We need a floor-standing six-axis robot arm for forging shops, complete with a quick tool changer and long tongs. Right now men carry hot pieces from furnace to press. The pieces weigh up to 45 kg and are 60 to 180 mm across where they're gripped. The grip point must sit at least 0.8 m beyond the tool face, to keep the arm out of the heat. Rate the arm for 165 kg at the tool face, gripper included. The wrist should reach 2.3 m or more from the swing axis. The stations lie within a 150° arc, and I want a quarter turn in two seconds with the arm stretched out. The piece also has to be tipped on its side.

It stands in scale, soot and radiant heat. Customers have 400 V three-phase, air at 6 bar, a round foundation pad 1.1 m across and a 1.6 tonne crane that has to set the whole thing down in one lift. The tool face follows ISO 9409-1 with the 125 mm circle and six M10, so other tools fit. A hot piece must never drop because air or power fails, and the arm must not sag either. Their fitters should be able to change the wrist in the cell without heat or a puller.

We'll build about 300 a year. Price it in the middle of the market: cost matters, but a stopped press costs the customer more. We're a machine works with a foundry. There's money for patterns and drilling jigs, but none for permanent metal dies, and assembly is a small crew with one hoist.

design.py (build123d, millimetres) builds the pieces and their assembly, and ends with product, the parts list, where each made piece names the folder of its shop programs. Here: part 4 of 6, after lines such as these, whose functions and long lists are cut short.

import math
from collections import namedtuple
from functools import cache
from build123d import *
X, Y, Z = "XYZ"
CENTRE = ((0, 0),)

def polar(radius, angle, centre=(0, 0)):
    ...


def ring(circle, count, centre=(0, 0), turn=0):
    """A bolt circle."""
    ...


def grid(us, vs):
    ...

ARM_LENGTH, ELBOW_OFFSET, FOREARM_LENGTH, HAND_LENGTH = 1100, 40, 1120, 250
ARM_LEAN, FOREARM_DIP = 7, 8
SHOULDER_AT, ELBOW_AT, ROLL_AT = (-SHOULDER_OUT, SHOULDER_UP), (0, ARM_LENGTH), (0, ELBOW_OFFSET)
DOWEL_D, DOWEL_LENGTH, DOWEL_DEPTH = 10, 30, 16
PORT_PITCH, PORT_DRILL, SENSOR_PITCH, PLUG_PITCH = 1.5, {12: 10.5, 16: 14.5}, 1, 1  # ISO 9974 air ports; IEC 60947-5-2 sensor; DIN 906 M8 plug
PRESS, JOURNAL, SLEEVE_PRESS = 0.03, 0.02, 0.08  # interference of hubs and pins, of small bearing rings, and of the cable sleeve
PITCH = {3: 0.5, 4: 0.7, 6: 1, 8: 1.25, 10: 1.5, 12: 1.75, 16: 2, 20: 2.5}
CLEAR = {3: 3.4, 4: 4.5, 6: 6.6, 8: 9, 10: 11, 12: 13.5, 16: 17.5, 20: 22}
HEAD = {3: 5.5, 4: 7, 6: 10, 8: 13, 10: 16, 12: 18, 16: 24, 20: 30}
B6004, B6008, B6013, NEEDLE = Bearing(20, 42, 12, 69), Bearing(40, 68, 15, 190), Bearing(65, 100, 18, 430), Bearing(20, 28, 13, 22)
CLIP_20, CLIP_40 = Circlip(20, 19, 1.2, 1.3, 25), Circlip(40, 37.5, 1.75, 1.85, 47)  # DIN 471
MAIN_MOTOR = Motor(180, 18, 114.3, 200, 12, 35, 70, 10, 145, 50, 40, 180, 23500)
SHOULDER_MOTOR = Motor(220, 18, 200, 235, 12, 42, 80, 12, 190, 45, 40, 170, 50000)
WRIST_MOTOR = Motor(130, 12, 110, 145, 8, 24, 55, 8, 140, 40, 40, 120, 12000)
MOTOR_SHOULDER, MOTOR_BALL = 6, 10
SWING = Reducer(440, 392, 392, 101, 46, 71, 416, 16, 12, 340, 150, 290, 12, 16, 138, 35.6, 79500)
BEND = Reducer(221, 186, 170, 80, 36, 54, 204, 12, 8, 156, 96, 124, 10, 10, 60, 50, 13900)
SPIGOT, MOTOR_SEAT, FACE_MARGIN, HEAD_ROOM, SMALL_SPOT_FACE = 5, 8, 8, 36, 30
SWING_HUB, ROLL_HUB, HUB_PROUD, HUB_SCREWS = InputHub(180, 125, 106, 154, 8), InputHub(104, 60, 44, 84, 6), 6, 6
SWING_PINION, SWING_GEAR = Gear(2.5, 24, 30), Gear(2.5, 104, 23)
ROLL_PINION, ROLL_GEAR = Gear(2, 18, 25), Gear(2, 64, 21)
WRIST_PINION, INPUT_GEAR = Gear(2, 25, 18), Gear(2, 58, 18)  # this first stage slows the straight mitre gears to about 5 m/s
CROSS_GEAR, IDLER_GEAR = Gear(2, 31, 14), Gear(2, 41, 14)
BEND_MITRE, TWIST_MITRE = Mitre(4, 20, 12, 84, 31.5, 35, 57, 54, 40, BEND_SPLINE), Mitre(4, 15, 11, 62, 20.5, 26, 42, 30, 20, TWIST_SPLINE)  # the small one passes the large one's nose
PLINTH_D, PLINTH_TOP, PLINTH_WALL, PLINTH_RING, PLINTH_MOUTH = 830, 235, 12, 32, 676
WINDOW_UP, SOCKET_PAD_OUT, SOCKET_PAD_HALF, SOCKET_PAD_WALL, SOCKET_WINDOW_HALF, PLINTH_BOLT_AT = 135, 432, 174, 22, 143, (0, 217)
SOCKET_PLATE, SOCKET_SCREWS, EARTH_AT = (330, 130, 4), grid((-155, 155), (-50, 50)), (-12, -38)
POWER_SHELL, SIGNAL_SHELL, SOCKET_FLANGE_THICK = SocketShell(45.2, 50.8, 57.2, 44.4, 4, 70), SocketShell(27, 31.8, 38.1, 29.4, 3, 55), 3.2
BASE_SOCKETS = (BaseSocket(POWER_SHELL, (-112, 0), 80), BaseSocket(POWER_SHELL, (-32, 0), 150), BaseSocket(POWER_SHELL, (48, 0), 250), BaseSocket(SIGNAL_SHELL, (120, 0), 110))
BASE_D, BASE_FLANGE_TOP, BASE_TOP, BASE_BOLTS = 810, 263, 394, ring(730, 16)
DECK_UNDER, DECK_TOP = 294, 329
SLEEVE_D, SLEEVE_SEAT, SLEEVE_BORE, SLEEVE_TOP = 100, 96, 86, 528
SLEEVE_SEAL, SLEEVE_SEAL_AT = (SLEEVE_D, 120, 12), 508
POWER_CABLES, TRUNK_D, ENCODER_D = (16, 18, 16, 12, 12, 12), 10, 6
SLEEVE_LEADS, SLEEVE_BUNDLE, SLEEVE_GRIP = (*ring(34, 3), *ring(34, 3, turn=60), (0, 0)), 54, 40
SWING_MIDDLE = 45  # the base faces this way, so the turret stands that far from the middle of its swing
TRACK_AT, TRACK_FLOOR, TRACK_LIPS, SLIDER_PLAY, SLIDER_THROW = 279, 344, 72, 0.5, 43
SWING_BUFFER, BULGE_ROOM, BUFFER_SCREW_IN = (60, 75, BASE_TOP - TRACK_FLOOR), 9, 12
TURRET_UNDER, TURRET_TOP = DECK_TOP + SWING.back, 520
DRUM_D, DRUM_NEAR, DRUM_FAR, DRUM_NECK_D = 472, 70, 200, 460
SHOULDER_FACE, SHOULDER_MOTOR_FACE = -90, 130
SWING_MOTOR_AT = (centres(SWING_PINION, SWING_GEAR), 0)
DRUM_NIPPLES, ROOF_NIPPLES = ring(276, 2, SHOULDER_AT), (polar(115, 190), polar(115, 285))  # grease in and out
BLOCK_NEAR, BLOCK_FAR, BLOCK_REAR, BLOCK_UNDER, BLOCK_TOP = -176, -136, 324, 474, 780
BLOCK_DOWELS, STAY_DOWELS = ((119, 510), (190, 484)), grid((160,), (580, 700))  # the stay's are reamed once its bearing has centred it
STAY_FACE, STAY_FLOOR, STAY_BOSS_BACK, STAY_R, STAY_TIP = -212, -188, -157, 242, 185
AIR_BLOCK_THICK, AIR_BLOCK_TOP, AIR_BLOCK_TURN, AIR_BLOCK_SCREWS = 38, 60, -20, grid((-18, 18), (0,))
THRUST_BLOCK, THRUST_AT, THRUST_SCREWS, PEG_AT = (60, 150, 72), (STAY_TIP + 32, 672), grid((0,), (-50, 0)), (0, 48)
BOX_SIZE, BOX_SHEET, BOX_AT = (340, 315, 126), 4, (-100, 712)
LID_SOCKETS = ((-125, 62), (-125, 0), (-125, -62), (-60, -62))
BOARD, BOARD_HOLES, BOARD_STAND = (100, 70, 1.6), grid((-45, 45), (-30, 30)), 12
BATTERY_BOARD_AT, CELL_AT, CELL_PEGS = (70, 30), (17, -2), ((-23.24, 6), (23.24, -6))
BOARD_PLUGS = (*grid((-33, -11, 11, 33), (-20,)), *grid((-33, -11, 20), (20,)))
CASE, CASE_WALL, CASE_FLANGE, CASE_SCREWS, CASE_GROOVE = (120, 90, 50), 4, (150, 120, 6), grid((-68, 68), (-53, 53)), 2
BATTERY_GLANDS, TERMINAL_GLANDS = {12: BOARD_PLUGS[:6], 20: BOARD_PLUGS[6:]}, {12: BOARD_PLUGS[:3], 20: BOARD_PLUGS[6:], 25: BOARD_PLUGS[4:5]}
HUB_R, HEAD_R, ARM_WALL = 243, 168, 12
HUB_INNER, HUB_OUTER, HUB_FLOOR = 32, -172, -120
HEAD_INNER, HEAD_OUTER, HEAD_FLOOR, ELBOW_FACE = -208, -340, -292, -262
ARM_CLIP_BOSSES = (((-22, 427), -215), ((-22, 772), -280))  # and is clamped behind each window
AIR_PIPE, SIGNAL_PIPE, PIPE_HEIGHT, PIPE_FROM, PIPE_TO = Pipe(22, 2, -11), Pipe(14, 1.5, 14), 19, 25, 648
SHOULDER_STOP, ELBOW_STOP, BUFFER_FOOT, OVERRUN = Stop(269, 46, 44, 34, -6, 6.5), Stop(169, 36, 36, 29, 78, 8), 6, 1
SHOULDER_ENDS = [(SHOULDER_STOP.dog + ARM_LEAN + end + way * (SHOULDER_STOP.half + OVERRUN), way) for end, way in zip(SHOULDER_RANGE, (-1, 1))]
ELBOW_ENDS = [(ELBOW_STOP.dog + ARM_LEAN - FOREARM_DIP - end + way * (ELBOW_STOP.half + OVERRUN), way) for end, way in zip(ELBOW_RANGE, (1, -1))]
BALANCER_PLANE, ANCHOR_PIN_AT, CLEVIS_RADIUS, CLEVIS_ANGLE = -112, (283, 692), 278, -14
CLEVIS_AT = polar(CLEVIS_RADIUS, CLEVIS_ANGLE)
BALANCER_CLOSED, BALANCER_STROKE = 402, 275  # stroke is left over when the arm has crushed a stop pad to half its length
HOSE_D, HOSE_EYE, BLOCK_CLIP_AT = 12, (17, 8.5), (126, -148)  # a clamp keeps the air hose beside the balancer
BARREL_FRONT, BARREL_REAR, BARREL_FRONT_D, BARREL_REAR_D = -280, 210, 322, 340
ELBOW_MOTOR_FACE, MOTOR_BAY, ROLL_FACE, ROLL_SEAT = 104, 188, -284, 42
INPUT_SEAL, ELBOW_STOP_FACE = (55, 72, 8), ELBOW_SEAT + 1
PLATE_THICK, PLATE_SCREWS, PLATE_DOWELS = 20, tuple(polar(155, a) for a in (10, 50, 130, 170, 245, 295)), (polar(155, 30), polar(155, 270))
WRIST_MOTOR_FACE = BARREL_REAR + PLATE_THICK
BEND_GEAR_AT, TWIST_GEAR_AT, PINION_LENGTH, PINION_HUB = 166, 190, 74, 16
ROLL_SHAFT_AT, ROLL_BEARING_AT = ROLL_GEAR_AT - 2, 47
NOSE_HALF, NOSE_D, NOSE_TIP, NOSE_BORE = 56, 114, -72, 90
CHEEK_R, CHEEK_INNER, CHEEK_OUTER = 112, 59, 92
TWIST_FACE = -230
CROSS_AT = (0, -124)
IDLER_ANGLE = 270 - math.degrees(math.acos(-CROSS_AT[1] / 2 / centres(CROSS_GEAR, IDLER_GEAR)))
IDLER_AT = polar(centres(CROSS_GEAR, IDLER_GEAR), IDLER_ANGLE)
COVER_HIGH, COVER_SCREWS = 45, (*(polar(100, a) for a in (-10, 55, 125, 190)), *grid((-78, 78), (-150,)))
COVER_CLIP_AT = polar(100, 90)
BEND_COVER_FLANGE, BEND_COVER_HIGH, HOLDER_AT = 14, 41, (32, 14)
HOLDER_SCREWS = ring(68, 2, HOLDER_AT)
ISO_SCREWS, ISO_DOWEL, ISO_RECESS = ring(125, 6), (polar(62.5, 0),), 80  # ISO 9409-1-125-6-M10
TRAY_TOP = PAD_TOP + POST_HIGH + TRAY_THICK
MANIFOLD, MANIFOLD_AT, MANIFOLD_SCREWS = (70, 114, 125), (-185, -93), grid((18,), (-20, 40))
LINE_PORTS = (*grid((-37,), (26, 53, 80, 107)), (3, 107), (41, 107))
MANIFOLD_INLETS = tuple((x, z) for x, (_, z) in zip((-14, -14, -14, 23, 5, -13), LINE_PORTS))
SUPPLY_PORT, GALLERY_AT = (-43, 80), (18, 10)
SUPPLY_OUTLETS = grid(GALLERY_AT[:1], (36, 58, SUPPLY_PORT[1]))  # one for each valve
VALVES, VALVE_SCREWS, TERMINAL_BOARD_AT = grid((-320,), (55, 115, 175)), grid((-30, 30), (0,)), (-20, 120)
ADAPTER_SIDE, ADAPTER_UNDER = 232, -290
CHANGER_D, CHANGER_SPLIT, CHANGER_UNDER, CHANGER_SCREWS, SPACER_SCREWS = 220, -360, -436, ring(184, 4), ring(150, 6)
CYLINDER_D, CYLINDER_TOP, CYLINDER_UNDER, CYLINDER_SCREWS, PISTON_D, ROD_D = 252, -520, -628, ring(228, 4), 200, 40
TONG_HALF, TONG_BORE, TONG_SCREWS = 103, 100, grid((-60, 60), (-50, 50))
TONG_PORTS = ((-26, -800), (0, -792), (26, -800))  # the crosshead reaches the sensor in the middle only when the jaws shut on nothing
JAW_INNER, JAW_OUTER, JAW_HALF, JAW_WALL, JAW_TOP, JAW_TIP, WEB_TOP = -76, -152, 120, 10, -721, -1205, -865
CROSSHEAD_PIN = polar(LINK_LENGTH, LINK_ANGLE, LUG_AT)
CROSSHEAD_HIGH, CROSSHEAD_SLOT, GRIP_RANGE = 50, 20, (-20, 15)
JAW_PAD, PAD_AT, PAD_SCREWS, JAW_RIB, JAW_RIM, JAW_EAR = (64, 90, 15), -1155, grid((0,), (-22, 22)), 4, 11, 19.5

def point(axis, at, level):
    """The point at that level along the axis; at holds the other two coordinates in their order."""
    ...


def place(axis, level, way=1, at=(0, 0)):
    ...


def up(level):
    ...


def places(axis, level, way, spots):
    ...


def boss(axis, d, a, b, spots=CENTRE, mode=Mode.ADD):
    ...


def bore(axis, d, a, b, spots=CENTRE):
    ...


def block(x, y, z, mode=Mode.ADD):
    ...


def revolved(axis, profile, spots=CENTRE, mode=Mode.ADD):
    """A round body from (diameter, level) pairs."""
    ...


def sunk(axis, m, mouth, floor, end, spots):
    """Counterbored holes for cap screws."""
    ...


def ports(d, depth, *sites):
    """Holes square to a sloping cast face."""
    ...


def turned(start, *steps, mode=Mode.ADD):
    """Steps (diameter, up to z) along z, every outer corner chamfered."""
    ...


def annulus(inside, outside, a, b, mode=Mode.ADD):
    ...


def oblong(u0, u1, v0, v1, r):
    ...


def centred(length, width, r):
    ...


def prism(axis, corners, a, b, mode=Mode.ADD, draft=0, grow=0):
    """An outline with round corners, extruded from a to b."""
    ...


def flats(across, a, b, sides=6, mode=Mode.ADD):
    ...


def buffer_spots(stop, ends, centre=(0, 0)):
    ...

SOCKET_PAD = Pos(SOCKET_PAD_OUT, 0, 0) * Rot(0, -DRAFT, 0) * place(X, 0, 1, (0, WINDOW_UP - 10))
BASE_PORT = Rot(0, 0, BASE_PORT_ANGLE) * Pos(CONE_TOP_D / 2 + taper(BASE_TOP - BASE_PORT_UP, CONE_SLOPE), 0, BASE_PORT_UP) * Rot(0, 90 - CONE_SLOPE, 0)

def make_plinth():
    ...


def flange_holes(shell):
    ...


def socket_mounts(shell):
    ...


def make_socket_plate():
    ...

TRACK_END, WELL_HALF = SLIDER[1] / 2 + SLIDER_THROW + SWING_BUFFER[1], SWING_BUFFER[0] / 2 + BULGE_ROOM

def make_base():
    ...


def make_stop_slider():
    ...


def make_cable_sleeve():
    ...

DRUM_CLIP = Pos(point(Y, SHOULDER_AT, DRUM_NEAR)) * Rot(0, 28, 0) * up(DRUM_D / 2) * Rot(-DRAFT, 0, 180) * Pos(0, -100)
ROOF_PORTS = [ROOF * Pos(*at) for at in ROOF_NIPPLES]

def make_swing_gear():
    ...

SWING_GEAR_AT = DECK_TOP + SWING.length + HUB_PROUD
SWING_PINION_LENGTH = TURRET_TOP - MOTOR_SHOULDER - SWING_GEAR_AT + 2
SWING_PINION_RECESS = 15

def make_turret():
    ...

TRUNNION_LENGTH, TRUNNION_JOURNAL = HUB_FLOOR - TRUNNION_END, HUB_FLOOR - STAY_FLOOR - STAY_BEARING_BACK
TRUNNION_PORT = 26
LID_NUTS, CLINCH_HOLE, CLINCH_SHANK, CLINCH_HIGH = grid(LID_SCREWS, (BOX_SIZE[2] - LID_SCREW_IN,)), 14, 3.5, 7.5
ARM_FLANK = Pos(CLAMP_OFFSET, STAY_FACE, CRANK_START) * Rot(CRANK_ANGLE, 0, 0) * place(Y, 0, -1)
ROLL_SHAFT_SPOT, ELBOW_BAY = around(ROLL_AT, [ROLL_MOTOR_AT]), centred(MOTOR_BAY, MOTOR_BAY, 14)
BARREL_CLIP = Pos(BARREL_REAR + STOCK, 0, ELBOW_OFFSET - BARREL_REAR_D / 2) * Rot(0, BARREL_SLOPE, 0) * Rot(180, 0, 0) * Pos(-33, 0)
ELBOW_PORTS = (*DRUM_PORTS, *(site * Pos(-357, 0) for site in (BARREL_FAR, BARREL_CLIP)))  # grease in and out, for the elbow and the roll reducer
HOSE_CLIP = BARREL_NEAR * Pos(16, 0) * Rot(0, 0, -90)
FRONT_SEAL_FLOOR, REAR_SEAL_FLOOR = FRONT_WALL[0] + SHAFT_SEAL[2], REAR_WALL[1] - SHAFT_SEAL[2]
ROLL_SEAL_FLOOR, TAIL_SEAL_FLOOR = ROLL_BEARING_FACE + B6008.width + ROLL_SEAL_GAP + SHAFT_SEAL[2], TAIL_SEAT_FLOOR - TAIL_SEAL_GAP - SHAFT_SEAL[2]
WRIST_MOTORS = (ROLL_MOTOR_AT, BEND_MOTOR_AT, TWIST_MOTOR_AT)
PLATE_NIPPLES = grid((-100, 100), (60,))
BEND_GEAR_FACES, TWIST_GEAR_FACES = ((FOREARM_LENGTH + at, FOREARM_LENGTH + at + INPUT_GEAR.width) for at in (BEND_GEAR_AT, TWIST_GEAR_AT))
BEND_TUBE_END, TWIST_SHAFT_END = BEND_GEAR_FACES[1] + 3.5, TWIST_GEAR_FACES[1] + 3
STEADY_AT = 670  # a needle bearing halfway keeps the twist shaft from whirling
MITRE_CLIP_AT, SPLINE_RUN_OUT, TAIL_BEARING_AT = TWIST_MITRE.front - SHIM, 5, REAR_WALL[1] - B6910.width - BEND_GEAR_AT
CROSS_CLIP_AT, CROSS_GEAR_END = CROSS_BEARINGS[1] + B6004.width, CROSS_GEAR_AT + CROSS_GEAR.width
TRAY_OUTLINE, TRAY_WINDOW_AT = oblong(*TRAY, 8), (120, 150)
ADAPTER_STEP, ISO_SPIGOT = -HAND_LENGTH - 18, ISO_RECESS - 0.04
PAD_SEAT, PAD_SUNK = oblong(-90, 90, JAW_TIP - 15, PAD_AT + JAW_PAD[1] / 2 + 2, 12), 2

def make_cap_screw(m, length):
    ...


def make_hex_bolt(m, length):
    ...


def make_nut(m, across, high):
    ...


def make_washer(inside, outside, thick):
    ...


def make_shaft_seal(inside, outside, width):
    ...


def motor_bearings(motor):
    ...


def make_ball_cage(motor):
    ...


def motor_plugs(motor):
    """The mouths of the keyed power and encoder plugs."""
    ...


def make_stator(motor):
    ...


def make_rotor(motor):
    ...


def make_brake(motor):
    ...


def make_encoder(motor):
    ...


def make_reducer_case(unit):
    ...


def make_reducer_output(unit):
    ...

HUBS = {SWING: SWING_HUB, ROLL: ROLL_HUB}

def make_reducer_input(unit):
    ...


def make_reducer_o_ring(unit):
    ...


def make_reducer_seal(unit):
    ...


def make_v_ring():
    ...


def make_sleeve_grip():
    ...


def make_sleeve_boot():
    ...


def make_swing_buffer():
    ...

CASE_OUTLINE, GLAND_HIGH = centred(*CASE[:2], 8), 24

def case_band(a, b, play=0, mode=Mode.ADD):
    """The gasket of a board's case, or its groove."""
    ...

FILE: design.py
def make_board_case(glands):
    with BuildPart() as case:
        prism(Z, centred(*CASE_FLANGE[:2], 7), 0, CASE_FLANGE[2])
        prism(Z, CASE_OUTLINE, 0, CASE[2])
        prism(Z, CASE_OUTLINE, 0, CASE[2] - CASE_WALL, Mode.SUBTRACT, grow=-CASE_WALL)
        case_band(0, CASE_GROOVE, 0.8, Mode.SUBTRACT)
        bore(Z, CLEAR[4], 0, CASE_FLANGE[2], CASE_SCREWS)
        for m, spots in glands.items():
            bore(Z, m, 0, CASE[2], spots)
    return case.part


@cache
def make_case_gasket():
    with BuildPart() as gasket:
        case_band(-0.5, CASE_GROOVE)
    return gasket.part


def make_gland(m, cable_d):
    return make_fitting(m, 6, m + 4, 4, (m + 3, GLAND_HIGH), passage=cable_d)


@cache
def make_fitting(m, thread, across, nut, *steps, passage=0):
    """What screws in by a hexagon: unions, plugs, nipples, sockets and sensors."""
    with BuildPart() as fitting:
        boss(Z, m, -thread, 0)
        flats(across, 0, nut)
        if steps:
            turned(nut - 1, *steps)
        if passage:
            bore(Z, passage, -thread, 300)
    return fitting.part


def make_flush_nipple():
    """DIN 3405 A: it stays under the wrist body when the hand lies on its stop"""
    with BuildPart() as nipple:
        add(make_fitting(8, 6, 9, 3))
        revolved(Z, [(2, 1), (6, 3)], mode=Mode.SUBTRACT)
    return nipple.part


def make_base_socket(kind):
    shell, mouth = kind.shell, kind.shell.d - 0.2
    with BuildPart() as socket:
        turned(-shell.tail, (shell.d, 1), (shell.thread, 22))
        prism(Z, centred(shell.flange, shell.flange, 4), 0, SOCKET_FLANGE_THICK)
        bore(Z, mouth, 6, 22)
        with Locations(*(Rot(0, 0, angle) * Pos(0, mouth / 2 - 0.75, 14) for angle in (0, kind.key))):
            Box(3, 2.5, 16)
        bore(Z, CLEAR[shell.screw], 0, SOCKET_FLANGE_THICK, flange_holes(shell))
    return socket.part


LUG_THICK, LUG_BARREL, LUG_REACH, LOCK_WASHER = 2, 6.8, 20.5, 0.7


def make_earth_lug():
    with BuildPart() as lug:
        prism(Z, ((0, 0, 5.5), (11, 0, 3)), 0, LUG_THICK)
        boss(X, LUG_BARREL, 11.5, LUG_REACH, [(0, LUG_BARREL / 2 + 0.1)])
        bore(Z, 6.4, 0, LUG_THICK)
    return lug.part


@cache
def make_base_elbow():
    with BuildPart() as elbow:
        add(make_fitting(16, 14, 24, 8, (24, 36)))
        boss(Y, 22, 0, 80, [(0, 24)])
    return elbow.part


@cache
def make_standoff(m, across, high, stud):
    with BuildPart() as standoff:
        add(make_fitting(m, stud, across, high))
        bore(Z, m, high - 2.5 * m, high)
    return standoff.part


@cache
def make_clinch_nut():
    with BuildPart() as nut:
        turned(-CLINCH_SHANK, (CLINCH_HOLE + 2 * PRESS, 0), (17.5, CLINCH_HIGH))
        bore(Z, 10, -CLINCH_SHANK, CLINCH_HIGH)
    return nut.part


VALVE_HIGH, VALVE_PORTS, VALVE_INLET = 30, grid((-11, 11), (0,)), (0, 28)


@cache
def make_solenoid_valve():
    with BuildPart() as valve:
        block((-42, 42), (-18, 18), (0, VALVE_HIGH))
        for way in (-1, 1):
            block((way * 42, way * 85), (-14, 14), (2, 34))
            block((way * 52, way * 80), (-11, 11), (34, 70))
        boss(Z, 16, VALVE_HIGH, VALVE_HIGH + 20, VALVE_PORTS)
        boss(Y, 13, 0, VALVE_INLET[1], [(0, VALVE_HIGH / 2)])
        boss(Z, 16, 6, VALVE_HIGH + 20, [VALVE_INLET])
        bore(Z, CLEAR[4], 0, VALVE_HIGH, VALVE_SCREWS)
    return valve.part


HOLDER_HIGH, STRAP = 52, 2
HARNESS_D, HARNESS_EYE, LINE_D, LINE_EYE = 38, (36, 21.5), 15, (25, 10)


@cache
def make_p_clip(d, eye):
    with BuildPart() as clip:
        block((-10, 10), (-11, eye[0]), (0, STRAP))
        boss(X, d + 2 * STRAP, -10, 10, [eye])
        bore(X, d, -10, 10, [eye])
        bore(Z, CLEAR[8], 0, STRAP)
    return clip.part


@cache
def make_grommet(window, sheet, lip=1):
    with BuildPart() as grommet:
        prism(Z, window, 0, sheet)
        for level in (-2, sheet):
            prism(Z, window, level, level + 2, grow=lip)
        prism(Z, window, -2, sheet + 2, Mode.SUBTRACT, grow=-3)
    return grommet.part


@cache
def make_conduit_bush(pipe):
    inside = pipe.d - 2 * pipe.wall
    with BuildPart() as bush:
        annulus(inside - 2, inside, -8, 0)
        annulus(inside - 2, pipe.d, 0, 2)
    return bush.part


def make_o_ring(inside, cord):
    with BuildPart() as o_ring:
        Torus((inside + cord) / 2, cord / 2)
    return o_ring.part


def make_hose_holder():
    (u, v) = HOLDER_AT
    with BuildPart() as holder:
        prism(X, oblong(v - 42, v + 42, 0, HOLDER_HIGH, 2), u - 12, u + 12)
        prism(X, oblong(v - 27, v + 27, 8, 46, 8), u - 12, u + 12, Mode.SUBTRACT)
        bore(Z, CLEAR[6], 0, HOLDER_HIGH, HOLDER_SCREWS)
    return holder.part


@cache
def make_hose_tie():
    with BuildPart() as tie:
        annulus(31, 33.4, -4.5, 4.5)
        block((-19, -16), (-3, 3), (-5, 5))
    return tie.part


MODULE_OUT = 132


def changer_modules(top, under, *ways):
    """A tier of air and signal modules round the changer."""
    for axis in (X, Y):
        for way in ways:
            prism(axis, oblong(-52, 52, under + 6, top - 10, 5), way * 90, way * (MODULE_OUT - 14))
            prism(axis, oblong(-88, 88, under + 6, top - 18, 5), way * 104, way * (MODULE_OUT - 10))
            boss(axis, 20, way * 104, way * MODULE_OUT, grid((-66, -33, 0, 33, 66), ((top + under) / 2 - 6,)))


def make_changer_master():
    with BuildPart() as master:
        turned(CHANGER_SPLIT, (CHANGER_D, ADAPTER_UNDER))
        changer_modules(ADAPTER_UNDER, CHANGER_SPLIT, -1, 1)
        for axis in (X, Y):  # the modules that take the robot's lines hang beside the tool's plate
            prism(axis, oblong(-40, 40, CHANGER_SPLIT - 20, CHANGER_SPLIT + 20, 5), -90, 16 - MODULE_OUT)
        changer_modules(CHANGER_SPLIT, CHANGER_UNDER, -1)
        bore(Z, CHANGER_D + 1, CHANGER_UNDER, CHANGER_SPLIT)
        boss(Z, ISO_SPIGOT, CHANGER_SPLIT - 35, ADAPTER_UNDER + SPIGOT)
        boss(Z, ISO_RECESS + 16, CHANGER_SPLIT - 35, CHANGER_SPLIT - 20)
        sunk(Z, 12, CHANGER_SPLIT, CHANGER_SPLIT + 18, ADAPTER_UNDER, CHANGER_SCREWS)
    return master.part


def make_changer_tool_side():
    with BuildPart() as plate:
        turned(CHANGER_UNDER, (CHANGER_D, CHANGER_SPLIT))
        changer_modules(CHANGER_SPLIT, CHANGER_UNDER, 1)
        boss(Z, ISO_SPIGOT, CHANGER_UNDER - SPIGOT, CHANGER_UNDER)
        bore(Z, ISO_RECESS, CHANGER_SPLIT - 35, CHANGER_SPLIT)
        bore(Z, ISO_RECESS + 17, CHANGER_SPLIT - 36, CHANGER_SPLIT - 20)
        bore(Z, HEAD[12] + 2, CHANGER_UNDER, CHANGER_SPLIT, CHANGER_SCREWS)
        bore(Z, 12, CHANGER_UNDER, CHANGER_UNDER + 24, SPACER_SCREWS)
    return plate.part


PISTON_UNDER, PISTON_TOP, ROD_END = -580, -550, CROSSHEAD_PIN[1] + CROSSHEAD_HIGH
PORT_FACE, PORT_DEPTH, CYLINDER_SWITCH = CYLINDER_D / 2 + 18, 13, (52, -595)
GRIP_PORT, OPEN_PORT = places(Y, PORT_FACE, 1, grid((-24, 24), (-612,)))
GAUGE_PORT = Rot(0, 0, -35) * place(Y, CYLINDER_D / 2 + 6, 1, (0, -610))  # it opens into the gripping side, behind the check valve
CYLINDER_PORTS = ((GRIP_PORT, 16), (OPEN_PORT, 16), (GAUGE_PORT, 12))


def make_cylinder_barrel():
    with BuildPart() as barrel:
        turned(CYLINDER_UNDER - 20, (TONG_BORE - 0.1, CYLINDER_UNDER), (CYLINDER_D, CYLINDER_TOP))
        for site, m in CYLINDER_PORTS:
            with Locations(site):
                Cylinder(m / 2 + 4, 26, align=(Align.CENTER, Align.CENTER, Align.MAX))
            ports(m, PORT_DEPTH, site)
        boss(Y, 12, 105, PORT_FACE, [CYLINDER_SWITCH])
        bore(Z, PISTON_D, PISTON_UNDER + GRIP_RANGE[0], PISTON_TOP + GRIP_RANGE[1])
        bore(Z, ROD_D + 0.1, CYLINDER_UNDER - 20, PISTON_UNDER)
        bore(Z, CLEAR[12], CYLINDER_UNDER, CYLINDER_TOP, CYLINDER_SCREWS)
    return barrel.part


def make_cylinder_piston():
    with BuildPart() as piston:
        turned(ROD_END - 26, (16, ROD_END), (ROD_D, PISTON_UNDER), (PISTON_D - 0.1, PISTON_TOP))
    return piston.part


BANJO_INLET, BANJO_LENGTH = place(Y, -28, -1, (0, 24)), 50


def make_banjo(d):
    """A hollow screw with a swivel ring for the hose, and a port for the pilot tube in its end."""
    with BuildPart() as banjo:
        add(make_fitting(16, 10, 22, 8, (d, BANJO_LENGTH - 10), (10, BANJO_LENGTH)))
        boss(Y, 16, BANJO_INLET.position.Y, 0, [(0, BANJO_INLET.position.Z)])
    return banjo.part


# ================================================================ where the links and shafts stand
ARM = Pos(point(Y, SHOULDER_AT, 0)) * Rot(0, -ARM_LEAN, 0)
UPPER = Pos((ARM * Pos(0, 0, ARM_LENGTH)).position) * Rot(0, -FOREARM_DIP, 0)
FORE = UPPER * Pos(0, 0, ELBOW_OFFSET)
WRIST = FORE * Pos(-FOREARM_LENGTH, 0, 0)
HAND = Pos(WRIST.position)
FLIP = Rot(180, 0, 0)


def meshed(site, gear, mate_site, mate):
    """The site, turned about its axis until the gear's teeth lie in the gaps of its mate."""
    contact = (site.position + mate_site.position) / 2 + (site.z_axis.direction + mate_site.z_axis.direction) * 30
    seen = [(s.inverse() * Pos(contact)).position for s in (site, mate_site)]
    own, other = (math.degrees(math.atan2(p.Y, p.X)) for p in seen)
    ways = [s.z_axis.direction.cross(contact - s.position) for s in (site, mate_site)]
    return site * Rot(0, 0, own - (math.copysign(1, ways[0].dot(ways[1])) * other * mate.teeth + 180) / gear.teeth)


BASE_SITE = Rot(0, 0, SWING_MIDDLE)
TRACK_SITE, PURGE_PORT = BASE_SITE * Pos(TRACK_AT, 0, TRACK_FLOOR), BASE_SITE * BASE_PORT
SWING_BUFFERS = [TRACK_SITE * Rot(0, 0, turn) * Pos(0, TRACK_END - BUFFER_SCREW_IN) for turn in (180, 0)]
SWING_SITE, SWING_MOTOR_SITE = up(DECK_TOP), place(Z, TURRET_TOP, 1, SWING_MOTOR_AT) * Rot(0, 0, 90)
SHOULDER_SITE, SHOULDER_MOTOR_SITE = (place(Y, level, 1, SHOULDER_AT) for level in (SHOULDER_FACE, SHOULDER_MOTOR_FACE))
ELBOW_SITE, ELBOW_MOTOR_SITE = (UPPER * place(Y, level) for level in (ELBOW_FACE, ELBOW_MOTOR_FACE))
ROLL_SITE, BEND_SITE, TWIST_SITE = FORE * place(X, ROLL_FACE), HAND * place(Y, -NOSE_HALF, -1), HAND * up(TWIST_FACE)
ROLL_MOTOR_SITE, BEND_MOTOR_SITE, TWIST_MOTOR_SITE = (FORE * place(X, WRIST_MOTOR_FACE, 1, at) * Rot(0, 0, turn) for at, turn in zip(WRIST_MOTORS, (0, -90, -90)))
SWING_ROTOR = meshed(SWING_MOTOR_SITE, SWING_PINION, SWING_SITE, SWING_GEAR)

ROLL_ROTOR = meshed(ROLL_MOTOR_SITE, ROLL_PINION, ROLL_SITE, ROLL_GEAR)
ROLL_SHAFT = ROLL_ROTOR * up(ROLL_SHAFT_AT - WRIST_MOTOR_FACE)
BEND_INPUT = WRIST * place(Y, 0, -1)
BEND_TUBE = meshed(WRIST * place(X, 0), BEND_MITRE, BEND_INPUT, BEND_MITRE)
BEND_ROTOR = meshed(BEND_MOTOR_SITE, WRIST_PINION, BEND_TUBE, INPUT_GEAR)
BEND_GEAR = BEND_TUBE * up(BEND_GEAR_FACES[0])
TWIST_SHAFT = BEND_TUBE
UPPER_CROSS = meshed(HAND * place(Y, 0), TWIST_MITRE, TWIST_SHAFT * FLIP, TWIST_MITRE)
IDLER = meshed(HAND * place(Y, 0, 1, IDLER_AT), IDLER_GEAR, UPPER_CROSS, CROSS_GEAR)
LOWER_CROSS = meshed(HAND * place(Y, 0, 1, CROSS_AT), CROSS_GEAR, IDLER, IDLER_GEAR)
TWIST_INPUT = meshed(HAND * place(Z, CROSS_AT[1], -1), TWIST_MITRE, LOWER_CROSS, TWIST_MITRE)
TWIST_ROTOR = meshed(TWIST_MOTOR_SITE, WRIST_PINION, TWIST_SHAFT, INPUT_GEAR)
CROSSES = (UPPER_CROSS, LOWER_CROSS)
WALL_SEALS = (place(X, FRONT_SEAL_FLOOR, -1, ROLL_AT), place(X, REAR_SEAL_FLOOR, 1, *ROLL_SHAFT_SPOT), place(X, ROLL_SEAL_FLOOR, -1, *ROLL_SHAFT_SPOT), place(X, TAIL_SEAL_FLOOR, 1, ROLL_AT))
LINER_SITE = HAND * place(Y, 0) * Rot(0, 0, -IDLER_ANGLE)
BEND_MITRES, TWIST_MITRES = (BEND_TUBE, BEND_INPUT), (TWIST_SHAFT * FLIP, *CROSSES, TWIST_INPUT)
MAIN_MOTORS = ((SWING_MOTOR_SITE, MAIN_MOTOR), (SHOULDER_MOTOR_SITE, SHOULDER_MOTOR), (ELBOW_MOTOR_SITE, MAIN_MOTOR))
PINION_END = -MOTOR_SHOULDER - PINION_LENGTH
SWING_PINION_END = SWING_PINION_RECESS - MOTOR_SHOULDER - SWING_PINION_LENGTH
STAY_CAP, TRUNNION = place(Y, STAY_FLOOR, -1, SHOULDER_AT), ARM * place(Y, HUB_FLOOR, -1)
AIR_SITE = TRUNNION * up(TRUNNION_LENGTH) * Rot(0, 0, AIR_BLOCK_TURN)
AIR_OUTLET, AIR_INLET = AIR_SITE * place(Y, AIR_BLOCK_TOP, 1, (0, AIR_BLOCK_THICK / 2)), TRUNNION * place(X, 37, 1, (0, TRUNNION_PORT))
THRUST_SITE = place(Y, BLOCK_NEAR, -1, THRUST_AT)
ANCHOR_SITE, CLEVIS_SITE = place(Y, BALANCER_PLANE, 1, ANCHOR_PIN_AT), ARM * place(Y, BALANCER_PLANE, 1, CLEVIS_AT)
BALANCER_SPAN = ANCHOR_SITE.position - CLEVIS_SITE.position
BALANCER_SITE, BALANCER_OUT = Plane(ANCHOR_SITE.position, x_dir=BALANCER_SPAN, z_dir=BALANCER_SPAN.cross(Vector(0, 1, 0))).location, BALANCER_SPAN.length - BALANCER_CLOSED
BALANCER_RANGE = (-BALANCER_OUT, BALANCER_STROKE - BALANCER_OUT)
BLOCK_CLIP = place(Z, BLOCK_TOP, 1, BLOCK_CLIP_AT) * Rot(0, 0, 180)
BOX_SITE = place(X, BLOCK_REAR, 1, BOX_AT)
LID_SITE = BOX_SITE * up(BOX_SIZE[2]) * FLIP
BATTERY_BOARD = LID_SITE * Pos(*BATTERY_BOARD_AT, BOX_SHEET + BOARD_STAND)
CAP_SITE, GUARD_SITE = (ARM * place(Y, level, -1, ELBOW_AT) for level in (HEAD_FLOOR, HEAD_OUTER))
TRAY_SITE = UPPER * up(TRAY_TOP)
TERMINAL_BOARD = TRAY_SITE * Pos(*TERMINAL_BOARD_AT, BOARD_STAND)
MANIFOLD_SITE = TRAY_SITE * Pos(*MANIFOLD_AT)
BEND_COVER, FLANK = BEND_SITE * up(BEND.back), ARM * ARM_FLANK
PIPE_ENDS = ((PIPE_FROM, -1), (PIPE_TO, 1))
JAWS = (HAND, HAND * Rot(0, 0, 180))
PAD_SITE = place(Y, JAW_INNER - PAD_SUNK, 1, (0, PAD_AT))
SHOULDER_BUFFERS, ELBOW_BUFFERS = ([frame * place(Y, face, -1, at) * Rot(0, 0, end[0]) for at, end in zip(buffer_spots(stop, ends, centre), ends)] for frame, face, stop, ends, centre in (
    (Location(), DRUM_NEAR, SHOULDER_STOP, SHOULDER_ENDS, SHOULDER_AT), (UPPER, ELBOW_STOP_FACE, ELBOW_STOP, ELBOW_ENDS, (0, 0))))
CASE_SITES = [board * up(-BOARD_STAND) for board in (BATTERY_BOARD, TERMINAL_BOARD)]
GLANDS = {m: [site * Pos(*at, CASE[2]) for site, glands in zip(CASE_SITES, (BATTERY_GLANDS, TERMINAL_GLANDS)) for at in glands.get(m, ())] for m in TERMINAL_GLANDS}
HARNESS_CLIPS = (DRUM_CLIP, UPPER * BARREL_CLIP, *(ARM * place(Y, top, 1, at) * Rot(0, 0, -90) for at, top in ARM_CLIP_BOSSES))
SENSOR_CLIP = HAND * place(Y, CHEEK_OUTER + COVER_HIGH + 1, 1, COVER_CLIP_AT)
LINE_CLIPS = (SENSOR_CLIP, UPPER * HOSE_CLIP)
SOCKET_SITES = [SOCKET_PAD * Pos(*socket.at, SOCKET_PLATE[2]) for socket in BASE_SOCKETS]
EARTH_SITE, SUPPLY_UNION = SOCKET_PAD * Pos(*EARTH_AT), MANIFOLD_SITE * place(X, MANIFOLD[0] / 2, 1, SUPPLY_PORT)
NEEDLE_BEARINGS = (BEND_MITRE.front + 1, BEND_TUBE_END - NEEDLE.width - 1, STEADY_AT - NEEDLE.width / 2)
SHAFT_CLIPS = [*(site * up(MITRE_CLIP_AT - CLIP_20.thick) for site in TWIST_MITRES), *(site * up(CROSS_GEAR_END) for site in (*CROSSES, IDLER)),
               *(TWIST_SHAFT * place(Z, level, way) for level, way in zip(TWIST_GEAR_FACES, (-1, 1)))]
FRAMES = {"base": Location(), "turret": Location(), "lower arm": ARM, "elbow housing": UPPER, "forearm": UPPER, "hand": HAND, "tool": HAND}


# ================================================================ cables and hoses
def run(body, *points, shift=(0, 0, 0)):
    return [(body, (FRAMES[body] * Pos(Vector(p) + Vector(shift))).position, None) for p in points]


def leaves(body, site, at=(0, 0, 0), way=1):
    return [(body, (site * Pos(at)).position, site.z_axis.direction * way)]


def enters(body, site, at=(0, 0, 0)):
    return leaves(body, site, at, -1)


def headings(stations):
    legs = [(b[1] - a[1]).normalized() for a, b in zip(stations, stations[1:])]
    return [(body, at, way or (came + goes).normalized()) for (body, at, way), came, goes in zip(stations, legs[:1] + legs, legs + legs[-1:])]


def cable(d, finish, *runs):
    return {"d": d, "finish": finish, "through": [[body, list(at), list(way)] for body, at, way in headings(sum(runs, []))]}


def strand(stations, u, v):
    """One lead of a bundle, that far beside the bundle's middle."""
    side, lead = Vector(0, 1, 0), []
    for body, at, way in headings(stations):
        side = (side - way * side.dot(way)).normalized()
        lead.append((body, at + side * u + way.cross(side) * v, way))
    return lead


def through_sleeve(socket, k):
    """From a socket in the plinth up the swing axis: gripped at the sleeve's foot, and free to twist above."""
    plinth = strand(run("base", (190, 0, 125), (50, 0, 175)), SLEEVE_LEADS[k][1], -SLEEVE_LEADS[k][0])
    sleeve = [leaves(body, up(level), (*SLEEVE_LEADS[k], 0))[0] for body, level in (("base", DECK_UNDER - 5), ("base", DECK_UNDER + SLEEVE_GRIP + 5), ("turret", 700))]
    return leaves("base", SOCKET_SITES[socket] * up(-BASE_SOCKETS[socket].shell.tail) * FLIP) + [(body, at, None) for body, at, _ in plinth] + sleeve


def through_arm(radius, angle):
    """Over the shoulder drum, in a loop into the hollow of the lower arm, and in a second loop under the elbow; each loop lies between two clamps."""
    drum, barrel, lower, upper = (site * place(X, 0, 1, HARNESS_EYE) for site in HARNESS_CLIPS)
    shoulder_loop = run("lower arm", (170, 140, 340), (225, 120, 480), (165, 85, 575), (85, 65, 510), (35, 35, 420), (8, -35, 381), (10, -135, 376))
    hollow = leaves("lower arm", lower) + run("lower arm", (8, -222, 600)) + leaves("lower arm", upper)
    elbow_loop = run("lower arm", (10, -190, 832), (25, -110, 805), (65, -45, 715), (150, -20, 665), (190, -20, 760), (110, -30, 850))
    return strand(run("turret", (-110, 90, 865)) + leaves("turret", drum) + shoulder_loop + hollow + elbow_loop + leaves("elbow housing", barrel) + run("elbow housing", (240, -36, -175)), *polar(radius, angle))


def from_board(body, board, plug):
    """From a plug, straight through the gland above it."""
    return [leaves(body, board, (*BOARD_PLUGS[plug], level))[0] for level in (BOARD[2], CASE[2] + GLAND_HIGH - BOARD_STAND)]


def to_board(body, board, plug):
    return [(body, at, -way) for _, at, way in reversed(from_board(body, board, plug))]


def harness():
    black, green = "black rubber", "#27402c rubber"
    motors = [*MAIN_MOTORS, *((site, WRIST_MOTOR) for site in (ROLL_MOTOR_SITE, TWIST_MOTOR_SITE, BEND_MOTOR_SITE))]
    last = [[(40, 40, 830), (130, 100, 850)], [(-60, 160, 800), (-135, 380, 750), (-205, 470, 740)], [(320, 165, -150), (280, 340, -60), (180, 420, -10)],
            [(340, 140, -160), (460, 185, 0), (520, 130, 110)], [(350, 10, -205), (490, 40, -205), (525, 62, -130)], [(350, -30, -205), (490, -50, -205), (525, -66, -130)]]
    leads = []
    for k, ((site, motor), socket, d, way) in enumerate(zip(motors, (0, 1, 0, 2, 2, 2), POWER_CABLES, last)):
        body, (power, signal) = "elbow housing" if k > 1 else "turret", motor_plugs(motor)
        board = from_board("turret", BATTERY_BOARD, k) + run("turret", (348, -50, 745), (322, -50, 795), (230, -50, 835), (60, -40, 860), shift=(0, 7 * k, 0))
        leads.append(cable(d, black, through_sleeve(socket, k), through_arm(10, 90 * k) if k > 1 else [], run(body, *way), enters(body, site, power)))
        leads.append(cable(ENCODER_D, green, board[:-1] if k == 0 else board, through_arm(16, 90 * k + 45) if k > 1 else [], run(body, *way[k == 0:], shift=(12, 12, 12)), enters(body, site, signal)))
    trunk = run("turret", (70, -10, 830), (230, -8, 835), (318, -6, 802), (349, -6, 752), (343, -9, 695))
    leads.append(cable(TRUNK_D, black, through_sleeve(3, 6), trunk, to_board("turret", BATTERY_BOARD, 6)))
    lug, pin = EARTH_SITE * FLIP * place(X, LUG_REACH, 1, (0, LUG_BARREL / 2)), SOCKET_SITES[2] * Pos(0, -14, -POWER_SHELL.tail)
    return leads + [cable(6, "#9ab83a plastic", leaves("base", lug), enters("base", EARTH_SITE, (44, -1, -32)), enters("base", EARTH_SITE, (40, -8, -70)),
                          run("base", (EARTH_SITE * Pos(50, 8, -90)).position), leaves("base", pin))]


PLUG_LENGTH, UNION_LENGTH, PUSH_IN_LENGTH, LINE_LENGTH, SWITCH_LENGTH = 115, 34, 18, 212, 48
YELLOW, WHITE, GREY, GREEN, BLUE, CREAM = (f"{colour} plastic" for colour in ("#d3cd45", "#dcdcd6", "#9a9a9c", "#78b848", "#5577aa", "#cfc9a8"))


def supply_lines():
    """Air and tool signals: from the floor to the rear box, through the shoulder hub and up the lower arm to the valve box."""
    plugs = [leaves("turret", BOX_SITE, (*at, BOX_SIZE[2] + PLUG_LENGTH)) for at in LID_SOCKETS]
    inner = [leaves("turret", LID_SITE, (u, -v, 10)) for u, v in LID_SOCKETS]
    air, signal = (FLANK * place(Y, PIPE_FROM, 1, (pipe.across, PIPE_HEIGHT)) for pipe in (AIR_PIPE, SIGNAL_PIPE))
    top = (0, 0, PIPE_TO - PIPE_FROM)
    elbow_loop = ((60, -360, 950), (150, -335, 965), (168, -250, 900), (195, -185, 820), (240, -165, 900), (222, -185, 1050))
    to_manifold = ((212, -168, 190), (185, -165, 260), (130, -141, 292), (0, -137, 330))
    to_tray = ((232, -188, 87), (255, -120, 215), (213, 120, 205), (*TRAY_WINDOW_AT, TRAY_TOP - 3), (85, 165, TRAY_TOP + 75), (32, 152, TRAY_TOP + 104))
    hub = HUB_FLOOR - TRUNNION_PORT
    return [
        cable(20, YELLOW, plugs[2], run("turret", (765, -200, 495)), run("base", (785, -185, 290), (590, -240, 240), (300, -340, 280)),  # its loop pays out over the cell's swing
              enters("base", PURGE_PORT * place(Y, 80, 1, (0, 24)))),
        cable(28, "#55565a rubber", plugs[1], run("turret", (795, -150, 540)), run("base", (945, -150, 255), (825, -250, 60), (620, -350, 14))),
        cable(16, "black rubber", plugs[3], run("turret", (680, -165, 540)), run("base", (680, -160, 280), (760, -150, 8))),
        cable(12, "black rubber", plugs[0], run("turret", (660, -130, 700), (600, -70, 500)), run("base", (600, -70, 150), (700, -20, 6))),
        cable(10, YELLOW, inner[1], leaves("turret", LID_SITE * place(Y, -LID_SOCKETS[2][1] / 2, 1, (LID_SOCKETS[2][0], 41))),
              [(body, at, -way) for body, at, way in inner[2]]),  # purge air for the base
        cable(HOSE_D, BLUE, inner[0], run("turret", (380, -180, 785), (326, -116, 792), (235, -156, 792)), leaves("turret", BLOCK_CLIP * place(X, 0, 1, HOSE_EYE)),
              run("turret", (20, -165, 785), (-75, -164, 700), (-20, -160, 590), (55, -154, 660), (0, -150, 765)),
              run("lower arm", (HUB_R + 40, hub, 0), (HUB_R - 40, hub, 0)), enters("lower arm", AIR_INLET, (0, 0, UNION_LENGTH))),
        cable(22, WHITE, leaves("lower arm", AIR_OUTLET, (0, 0, UNION_LENGTH)), run("lower arm", (42, -236, 175)), leaves("lower arm", air, (0, 0, -2))),  # a sleeve over the next hose
        cable(LINE_D, "black rubber", leaves("lower arm", AIR_OUTLET, (0, 0, UNION_LENGTH)), run("lower arm", (42, -236, 175)), leaves("lower arm", air), leaves("lower arm", air, top),
              run("lower arm", *elbow_loop), leaves("elbow housing", LINE_CLIPS[1] * place(X, 0, -1, LINE_EYE)), run("elbow housing", *to_manifold),
              enters("elbow housing", SUPPLY_UNION, (0, 0, UNION_LENGTH))),
        cable(8, "black rubber", inner[3], run("turret", (375, -110, 720), (326, -85, 795), (180, -68, 805), (20, -65, 795), (-50, -65, 630), (-105, -62, 690)),
              run("lower arm", (268, -62, 110), (185, -70, 300), (128, -130, 480), (120, -245, 520), (78, -280, 490), (62, -256, 400), (62, -245, 290)),
              leaves("lower arm", signal), leaves("lower arm", signal, top), run("lower arm", *elbow_loop, shift=(10, 0, -12)), run("elbow housing", *to_tray),
              to_board("elbow housing", TERMINAL_BOARD, 6))]


def valve_lines():
    lines = []
    for k, at in enumerate(VALVES):
        valve = TRAY_SITE * Pos(*at)
        lines.append(cable(6, "black rubber", from_board("elbow housing", TERMINAL_BOARD, k), run("elbow housing", (-144, at[1], TRAY_TOP + 92), (-220, at[1], TRAY_TOP + 105)),
                           enters("elbow housing", valve, (66, 0, 70))))
        for (u, v), (x, z) in zip((*VALVE_PORTS, VALVE_INLET), (*MANIFOLD_INLETS[2 * k:2 * k + 2], SUPPLY_OUTLETS[k])):
            way = run("elbow housing", (at[0] + u + 45, at[1] + v - 15, TRAY_TOP + 100), (MANIFOLD_AT[0] + x, 40, TRAY_TOP + z + 10))
            lines.append(cable(8, BLUE, leaves("elbow housing", valve, (u, v, VALVE_HIGH + 20)), way, enters("elbow housing", MANIFOLD_SITE * place(Y, MANIFOLD[1] / 2 + PUSH_IN_LENGTH, 1, (x, z)))))
    return lines


OUTER_BUNDLE = ((-493, -175, 247), (-515, -178, 107), (-574, -172, 2), (-712, -150, -56), (-850, -150, -24))
INNER_BUNDLE = ((-521, -130, 270), (-576, -150, 112), (-660, -150, 24), (-760, -150, -3), (-843, -150, 23))
TONG_BUNDLE = ((215, -110, -420), (238, -122, -500), (228, -122, -633), (214, -100, -763))
NEAR_BUNDLE = ((-77, -228, -17), (-174, -297, -107), (-213, -317, -221), (-190, -300, -328), (-107, -252, -399))
CHANGER_TUBES = (((-22, -170, -316), (100, -150, -314), (164, -104, -322)), ((4, -164, -340), (98, -146, -336), (160, -76, -337)))
TIES = [frame * Plane(Vector(way[k]) + Vector(shift), z_dir=Vector(way[k + 1]) - Vector(way[max(k - 1, 0)])).location for frame, way, shift, stations in (
    (UPPER, OUTER_BUNDLE, (0, -3, 1), (1, 2, 3)), (UPPER, INNER_BUNDLE, (0, 1, -9), (3,)), (HAND, TONG_BUNDLE, (-2, 2, 6), (1, 2)),
    (HAND, NEAR_BUNDLE, (8, 5, -1), (3,)), (UPPER, INNER_BUNDLE, (7, 0, -4), (1,)), (UPPER, OUTER_BUNDLE, (0, -7, 3), (0,)), (UPPER, INNER_BUNDLE, (0, 0, 0), (0,)),
    (HAND, CHANGER_TUBES[0], (-1, 2, -11), (1,))) for k in stations]


def held(v, w):
    """Through the holder on the bend cover."""
    return [leaves("hand", BEND_COVER * place(X, HOLDER_AT[0] + end, -1, (HOLDER_AT[1] + v, BEND_COVER_HIGH + w)))[0] for end in (13, -13)]


def tool_lines():
    """Six air lines from the valve box, tied along the forearm and looped round the wrist, the sensor lead on the far side, and the loops on to the tongs."""
    outer, inner, near = OUTER_BUNDLE, INNER_BUNDLE, NEAR_BUNDLE
    far = ((-545, -100, 235), (-607, -135, 116), (-680, -142, 14), (-770, -140, -22), (-848, -146, 2))
    wide = ((-72, -203, 4), (-194, -277, -89), (-244, -303, -186), (-231, -280, -286), (-169, -235, -359))
    none, beside, level = (0, 0, 0), (15, 0, -10), (CHANGER_SPLIT + CHANGER_UNDER) / 2 - 6
    throttles = [leaves("elbow housing", MANIFOLD_SITE * site) for site in places(X, -MANIFOLD[0] / 2 - LINE_LENGTH, -1, LINE_PORTS)]
    plan = ((16, YELLOW, 2, outer, none, (16, 18), wide, none, -66), (16, WHITE, 4, inner, none, (16, 36), near, none, 0), (9, GREEN, 1, inner, beside, (0, 36), near, beside, 33),
            (14, WHITE, 3, outer, (0, -16, 6), (-16, 36), near, (8, 16, -6), -33), (8, BLUE, 0, inner, (22, -6, -20), (-16, 18), near, (24, 0, -16), 66))
    lines = [cable(d, finish, throttles[port], run("elbow housing", *arm[port < 2:2], shift=shift), run("forearm", *arm[2:], shift=shift),
                   held(v, w), run("hand", *loop[:3], shift=aside), run("tool", *loop[3:], shift=aside),
                   enters("tool", HAND * place(Y, -MODULE_OUT, -1, (x, level))))
             for d, finish, port, arm, shift, (v, w), loop, aside, x in plan]
    front = run("hand", (-204, -272, -46), (-272, -300, -104), (-298, -310, -214)) + run("tool", (-242, -178, -310)) + enters("tool", HAND * place(X, -MODULE_OUT, -1, (-66, level)))
    sixth = headings(throttles[5] + run("elbow housing", *far[:2]) + run("forearm", *far[2:]) + held(-1, 18) + run("hand", (-81, -172, 4)) + front)
    lines += [cable(14, CREAM, sixth), cable(15, GREY, sixth[-len(front):])]  # its end lies in a heat sleeve
    sensor = run("elbow housing", (5, 130, TRAY_TOP + 122), (85, 135, TRAY_TOP + 80), (TRAY_WINDOW_AT[0] - 16, TRAY_WINDOW_AT[1], TRAY_TOP - 3), (40, 175, 185))
    sensor += run("elbow housing", (-70, 235, 165), (-140, 360, 110), (-230, 420, 65), (-315, 350, 70), (-370, 230, 90))  # slack for roll and bend
    lines.append(cable(LINE_D, GREY, from_board("elbow housing", TERMINAL_BOARD, 4), sensor, run("forearm", (-560, 175, 60), (-780, 175, 30), (-960, 160, 85)),
                       leaves("hand", SENSOR_CLIP * place(X, 0, -1, LINE_EYE)), run("hand", (-78, 201, 66), (-111, 284, 28), (-129, 301, -71)), run("tool", (-160, 186, -215), (-191, 51, -366)),
                       enters("tool", HAND * place(X, -MODULE_OUT, -1, (33, level)))))
    loops = (TONG_BUNDLE, ((208, -88, -425), (224, -117, -500), (214, -117, -633), (190, -70, -750)), ((212, -64, -425), (236, -106, -500), (226, -106, -633), (185, -40, -740)))
    for (d, finish), y, loop, port in zip(((16, WHITE), (10, GREEN), (10, BLUE)), (-66, -33, 0), loops, TONG_PORTS):
        lines.append(cable(d, finish, leaves("tool", HAND * place(X, MODULE_OUT, 1, (y, level))), run("tool", *loop), enters("tool", HAND * place(X, TONG_HALF + UNION_LENGTH, 1, port))))
    tier = (ADAPTER_UNDER + CHANGER_SPLIT) / 2 - 6
    for (d, finish), u, way in zip(((10, WHITE), (8, BLUE)), (-66, -33), CHANGER_TUBES):  # to the changer's lock and unlock ports
        lines.append(cable(d, finish, leaves("tool", HAND * place(Y, -MODULE_OUT, -1, (u, tier))), run("tool", *way), enters("tool", HAND * place(X, MODULE_OUT, 1, (u, tier)))))
    modules = [leaves("tool", HAND * place(Y, MODULE_OUT, 1, (x, level))) for x in (-33, 0, 33, 66)]
    for module, port in zip(modules, (GRIP_PORT, OPEN_PORT)):
        lines.append(cable(10, BLUE, module, run("tool", (port.position.X, 180, -460)), enters("tool", HAND * port * BANJO_INLET)))
    x = CYLINDER_SWITCH[0]
    return lines + [
        cable(4, BLUE, leaves("tool", HAND * OPEN_PORT * up(BANJO_LENGTH)), run("tool", (GRIP_PORT * Pos(24, 0, BANJO_LENGTH + 24)).position), enters("tool", HAND * GRIP_PORT * up(BANJO_LENGTH))),
        cable(5, "black rubber", modules[2], run("tool", (x, 195, -460), (x, 200, -550)), enters("tool", HAND * place(Y, PORT_FACE, 1, CYLINDER_SWITCH))),
        cable(5, "black rubber", modules[3], run("tool", (95, 185, -460), (125, 180, -570)), enters("tool", HAND * GAUGE_PORT * up(SWITCH_LENGTH)))]


# ================================================================ words of the parts list
def each(name, count, first=1):
    return [f"{name}-{k}" for k in range(first, first + count)]


def one(*names):
    return [f"{name}-1" for name in names]


def rings(name, k=1):
    return [f"{name} inner ring-{k}", f"{name} outer ring-{k}"]


def motor_case(axis, running=0):
    return one(f"{axis} stator", f"{axis} brake", f"{axis} encoder") + each(f"{axis} ball cage", 2)[running:]


def reducer_case(axis):
    return one(f"{axis} reducer case", f"{axis} reducer seal", f"{axis} reducer O-ring")


def whole_motor(axis):
    return motor_case(axis) + one(f"{axis} rotor")


def whole_reducer(axis):
    return reducer_case(axis) + one(f"{axis} reducer output", f"{axis} reducer input")


def made(material, finish, *names):
    return {name: {"folder": name.lower().replace(" ", "_"), "material": material, "finish": finish} for name in names}


def bought(what, *names, **data):
    return {name: {"bought": what, **data} for name in names}


def threads(m, spots, a, b, pitch=None):
    return [{"male": False, "d": m, "pitch": pitch or PITCH[m], "from": [*at, a], "to": [*at, b]} for at in spots]


def stud(m, length, pitch=None, level=0):
    return [{"male": True, "d": m, "pitch": pitch or PITCH[m], "from": [0, 0, level], "to": [0, 0, level - length]}]


def motor_pieces(axis, motor, what):
    what = f"{axis.lower()} AC servo motor 400 V, {what}, up to 3500 rpm, thermistor for overload protection, 17 bit absolute encoder, oil-tight flange with an FKM lip on the shaft"
    return {**bought(what, f"{axis} stator", material="steel", finish="black paint", grams=0.58 * motor.grams),
            **bought(what, f"{axis} rotor", material="steel", finish="ground steel", grams=0.25 * motor.grams, threads=threads(motor.screw, CENTRE, -motor.reach, 2.5 * motor.screw - motor.reach)),
            **bought(what, f"{axis} ball cage", material="bearing steel", finish="ground steel", grams=32),
            **bought(what, f"{axis} brake", material="steel", finish="dark grey paint", grams=0.15 * motor.grams),
            **bought(what, f"{axis} encoder", material="aluminium", finish="black paint", grams=0.02 * motor.grams)}


def reducer_pieces(axis, unit, rating):
    what = f"two-stage cycloidal reducer {unit.outside} mm with angular-contact main bearings, {unit.ratio} to 1, {rating}"
    steel, rubber, hub, face = dict(material="bearing steel", finish="blackened steel"), dict(material="rubber FKM", finish="black rubber"), HUBS.get(unit), unit.length + HUB_PROUD
    return {**bought(what, f"{axis} reducer case", grams=0.35 * unit.grams, **steel),
            **bought(what, f"{axis} reducer output", grams=0.61 * unit.grams, threads=[] if unit is BEND else threads(unit.screw, ring(unit.circle, unit.count), 0, 2 * unit.screw), material="bearing steel", finish="ground steel"),
            **bought(what, f"{axis} reducer input", grams=0.04 * unit.grams, threads=threads(hub.screw, ring(hub.circle, HUB_SCREWS), face, face - 2 * hub.screw) if hub else [], **steel),
            **bought(what, f"{axis} reducer seal", grams=unit.output / 3, **rubber), **bought(what, f"{axis} reducer O-ring", grams=unit.pilot / 25, **rubber)}


def bearing_pieces(number, bearing, *names):
    what = f"deep groove ball bearing {number}, {bearing.bore} x {bearing.outside} x {bearing.width}"
    return bought(what, *(f"{name} {side} ring" for name in names for side in ("inner", "outer")), material="bearing steel", finish="ground steel", grams=bearing.grams / 2)


def case_piece(name, glands):
    tapped_for = [thread for m, spots in glands.items() for thread in threads(m, spots, CASE[2], CASE[2] - CASE_WALL, PORT_PITCH)]
    return bought(f"flanged die-cast case 120 x 90 x 50, IP66, with {len(tapped_for)} tapped entries", name, material="aluminium", finish="grey paint", grams=420, threads=tapped_for)


def hinge(name, on, moves, site, span=None):
    return {"name": name, "type": "hinge", "on": on, "moves": moves, "at": list(site.position), "axis": list(site.z_axis.direction), **({"range": list(span)} if span else {})}


def spindle(name, on, site):
    return hinge(name, on, name, site)


def geared(follows, drive, ratio, wheel, driver, **more):
    return {"follows": follows, "drive": drive, "ratio": ratio, "between": [wheel, driver], **more}


def reduced(follows, axis, ratio):
    return geared(follows, axis.lower(), ratio, f"{axis} reducer input-1", f"{axis} reducer {'case' if axis == 'Bend' else 'output'}-1", unit=True)


def servo(axis, rated, peak, speed, **more):
    return {"joint": axis.lower(), "by": one(f"{axis} stator", f"{axis} rotor"), "rated": rated, "peak": peak, "speed": speed, "brake": True, **more}


def put(copies, way=None, travel=80):
    step = {"put": [copies] if isinstance(copies, str) else copies}
    return {**step, "from": list(way), "travel": travel} if way else step


def put_by(copies, *moves):
    return {"put": copies, "path": [list(move) for move in moves]}

def aside(name, way, travel, *steps):
    """A group that is built on the bench, and the step that brings it in."""
    return [{"group": name, "steps": list(steps)}, put(f"@{name}", way, travel)]


if __name__ == "__main__":
    screw, bolt = make_cap_screw, make_hex_bolt
    union = make_fitting(12, 10, 17, 10, (16, UNION_LENGTH), passage=7)
    nipple = make_fitting(8, 6, 10, 5, (4.5, 10), (6.5, 15))
    greased = [*(FORE * p for p in places(X, WRIST_MOTOR_FACE, 1, PLATE_NIPPLES)), HAND * place(Y, CHEEK_OUTER + COVER_HIGH + 1), *places(Y, SHOULDER_MOTOR_FACE, 1, DRUM_NIPPLES),
               *ROOF_PORTS, *(UPPER * p for p in ELBOW_PORTS)]
    plug = make_fitting(20, 8, 24, 8)
    dowelled = [*(FORE * p for p in places(X, BARREL_REAR - DOWEL_DEPTH, 1, PLATE_DOWELS)), *places(Y, BLOCK_FAR + DOWEL_DEPTH, -1, BLOCK_DOWELS)]
    assembly = Compound(children=[
        Location() * make_plinth(),  # Plinth-1
        place(Y, -PLINTH_D / 2 - 1, -1, PLINTH_BOLT_AT) * bolt(12, 20),  # Blanking bolt-1
        SOCKET_PAD * make_socket_plate(),  # Socket plate-1
        *[SOCKET_PAD * p * screw(6, 12) for p in places(Z, SOCKET_PLATE[2], 1, SOCKET_SCREWS)],  # Socket plate screw
        SOCKET_SITES[0] * make_base_socket(BASE_SOCKETS[0]),  # Swing and elbow socket-1
        SOCKET_SITES[1] * make_base_socket(BASE_SOCKETS[1]),  # Shoulder socket-1
        SOCKET_SITES[2] * make_base_socket(BASE_SOCKETS[2]),  # Wrist socket-1
        SOCKET_SITES[3] * make_base_socket(BASE_SOCKETS[3]),  # Signal socket-1
        *[SOCKET_PAD * p * screw(4, 8) for p in places(Z, SOCKET_PLATE[2] + SOCKET_FLANGE_THICK, 1, socket_mounts(POWER_SHELL))],  # Power socket screw
        *[SOCKET_PAD * p * screw(3, 8) for p in places(Z, SOCKET_PLATE[2] + SOCKET_FLANGE_THICK, 1, socket_mounts(SIGNAL_SHELL))],  # Signal socket screw
        EARTH_SITE * FLIP * make_earth_lug(),  # Earth lug-1
        EARTH_SITE * FLIP * up(LUG_THICK) * bolt(6, 25),  # Earth bolt-1
        EARTH_SITE * up(SOCKET_PLATE[2]) * make_washer(6.4, 11, LOCK_WASHER),  # Earth washer-1
        EARTH_SITE * up(SOCKET_PLATE[2] + LOCK_WASHER) * make_nut(6, 10, 5.2),  # Earth nut-1
        BASE_SITE * make_base(),  # Base-1
        *[p * bolt(20, 55) for p in places(Z, BASE_FLANGE_TOP, 1, BASE_BOLTS)],  # Base bolt
        PURGE_PORT * make_base_elbow(),  # Base elbow-1
        up(DECK_UNDER) * make_cable_sleeve(),  # Cable sleeve-1
        up(DECK_UNDER) * make_sleeve_grip(),  # Sleeve grip-1
        up(SLEEVE_TOP) * make_sleeve_boot(),  # Sleeve boot-1
        TRACK_SITE * make_stop_slider(),  # Stop slider-1
        *[p * make_swing_buffer() for p in SWING_BUFFERS],  # Swing buffer
        *[p * up(BUFFER_FOOT) * screw(8, 20) for p in SWING_BUFFERS],  # Swing buffer screw
        up(BASE_TOP) * make_v_ring(),  # Swing V-ring-1

        BASE_SITE * SWING_SITE * make_reducer_output(SWING),  # Swing reducer output-1
        SWING_SITE * make_reducer_case(SWING),  # Swing reducer case-1
        SWING_SITE * make_reducer_input(SWING),  # Swing reducer input-1
        SWING_SITE * make_reducer_seal(SWING),  # Swing reducer seal-1
        SWING_SITE * make_reducer_o_ring(SWING),  # Swing reducer O-ring-1
        *[BASE_SITE * p * screw(16, 60) for p in places(Z, DECK_UNDER, -1, ring(SWING.circle, SWING.count))],  # Swing output screw
        *[SWING_SITE * p * screw(12, 45) for p in places(Z, SWING.front, -1, ring(SWING.case_circle, SWING.case_count))],  # Swing case screw
        up(SWING_GEAR_AT) * make_swing_gear(),  # Swing gear-1
        *[p * screw(8, 35) for p in places(Z, SWING_GEAR_AT + SWING_GEAR.width, 1, ring(SWING_HUB.circle, HUB_SCREWS))],  # Swing gear screw
        Location() * make_turret(),  # Turret-1
        place(Z, SLEEVE_SEAL_AT, -1) * make_shaft_seal(*SLEEVE_SEAL),  # Sleeve seal-1
        SWING_MOTOR_SITE * make_stator(MAIN_MOTOR),  # Swing stator-1
        SWING_MOTOR_SITE * make_brake(MAIN_MOTOR),  # Swing brake-1
        SWING_MOTOR_SITE * make_encoder(MAIN_MOTOR),  # Swing encoder-1
        *[SWING_MOTOR_SITE * p * make_ball_cage(MAIN_MOTOR) for p in motor_bearings(MAIN_MOTOR)],  # Swing ball cage
        SWING_ROTOR * make_rotor(MAIN_MOTOR),  # Swing rotor-1
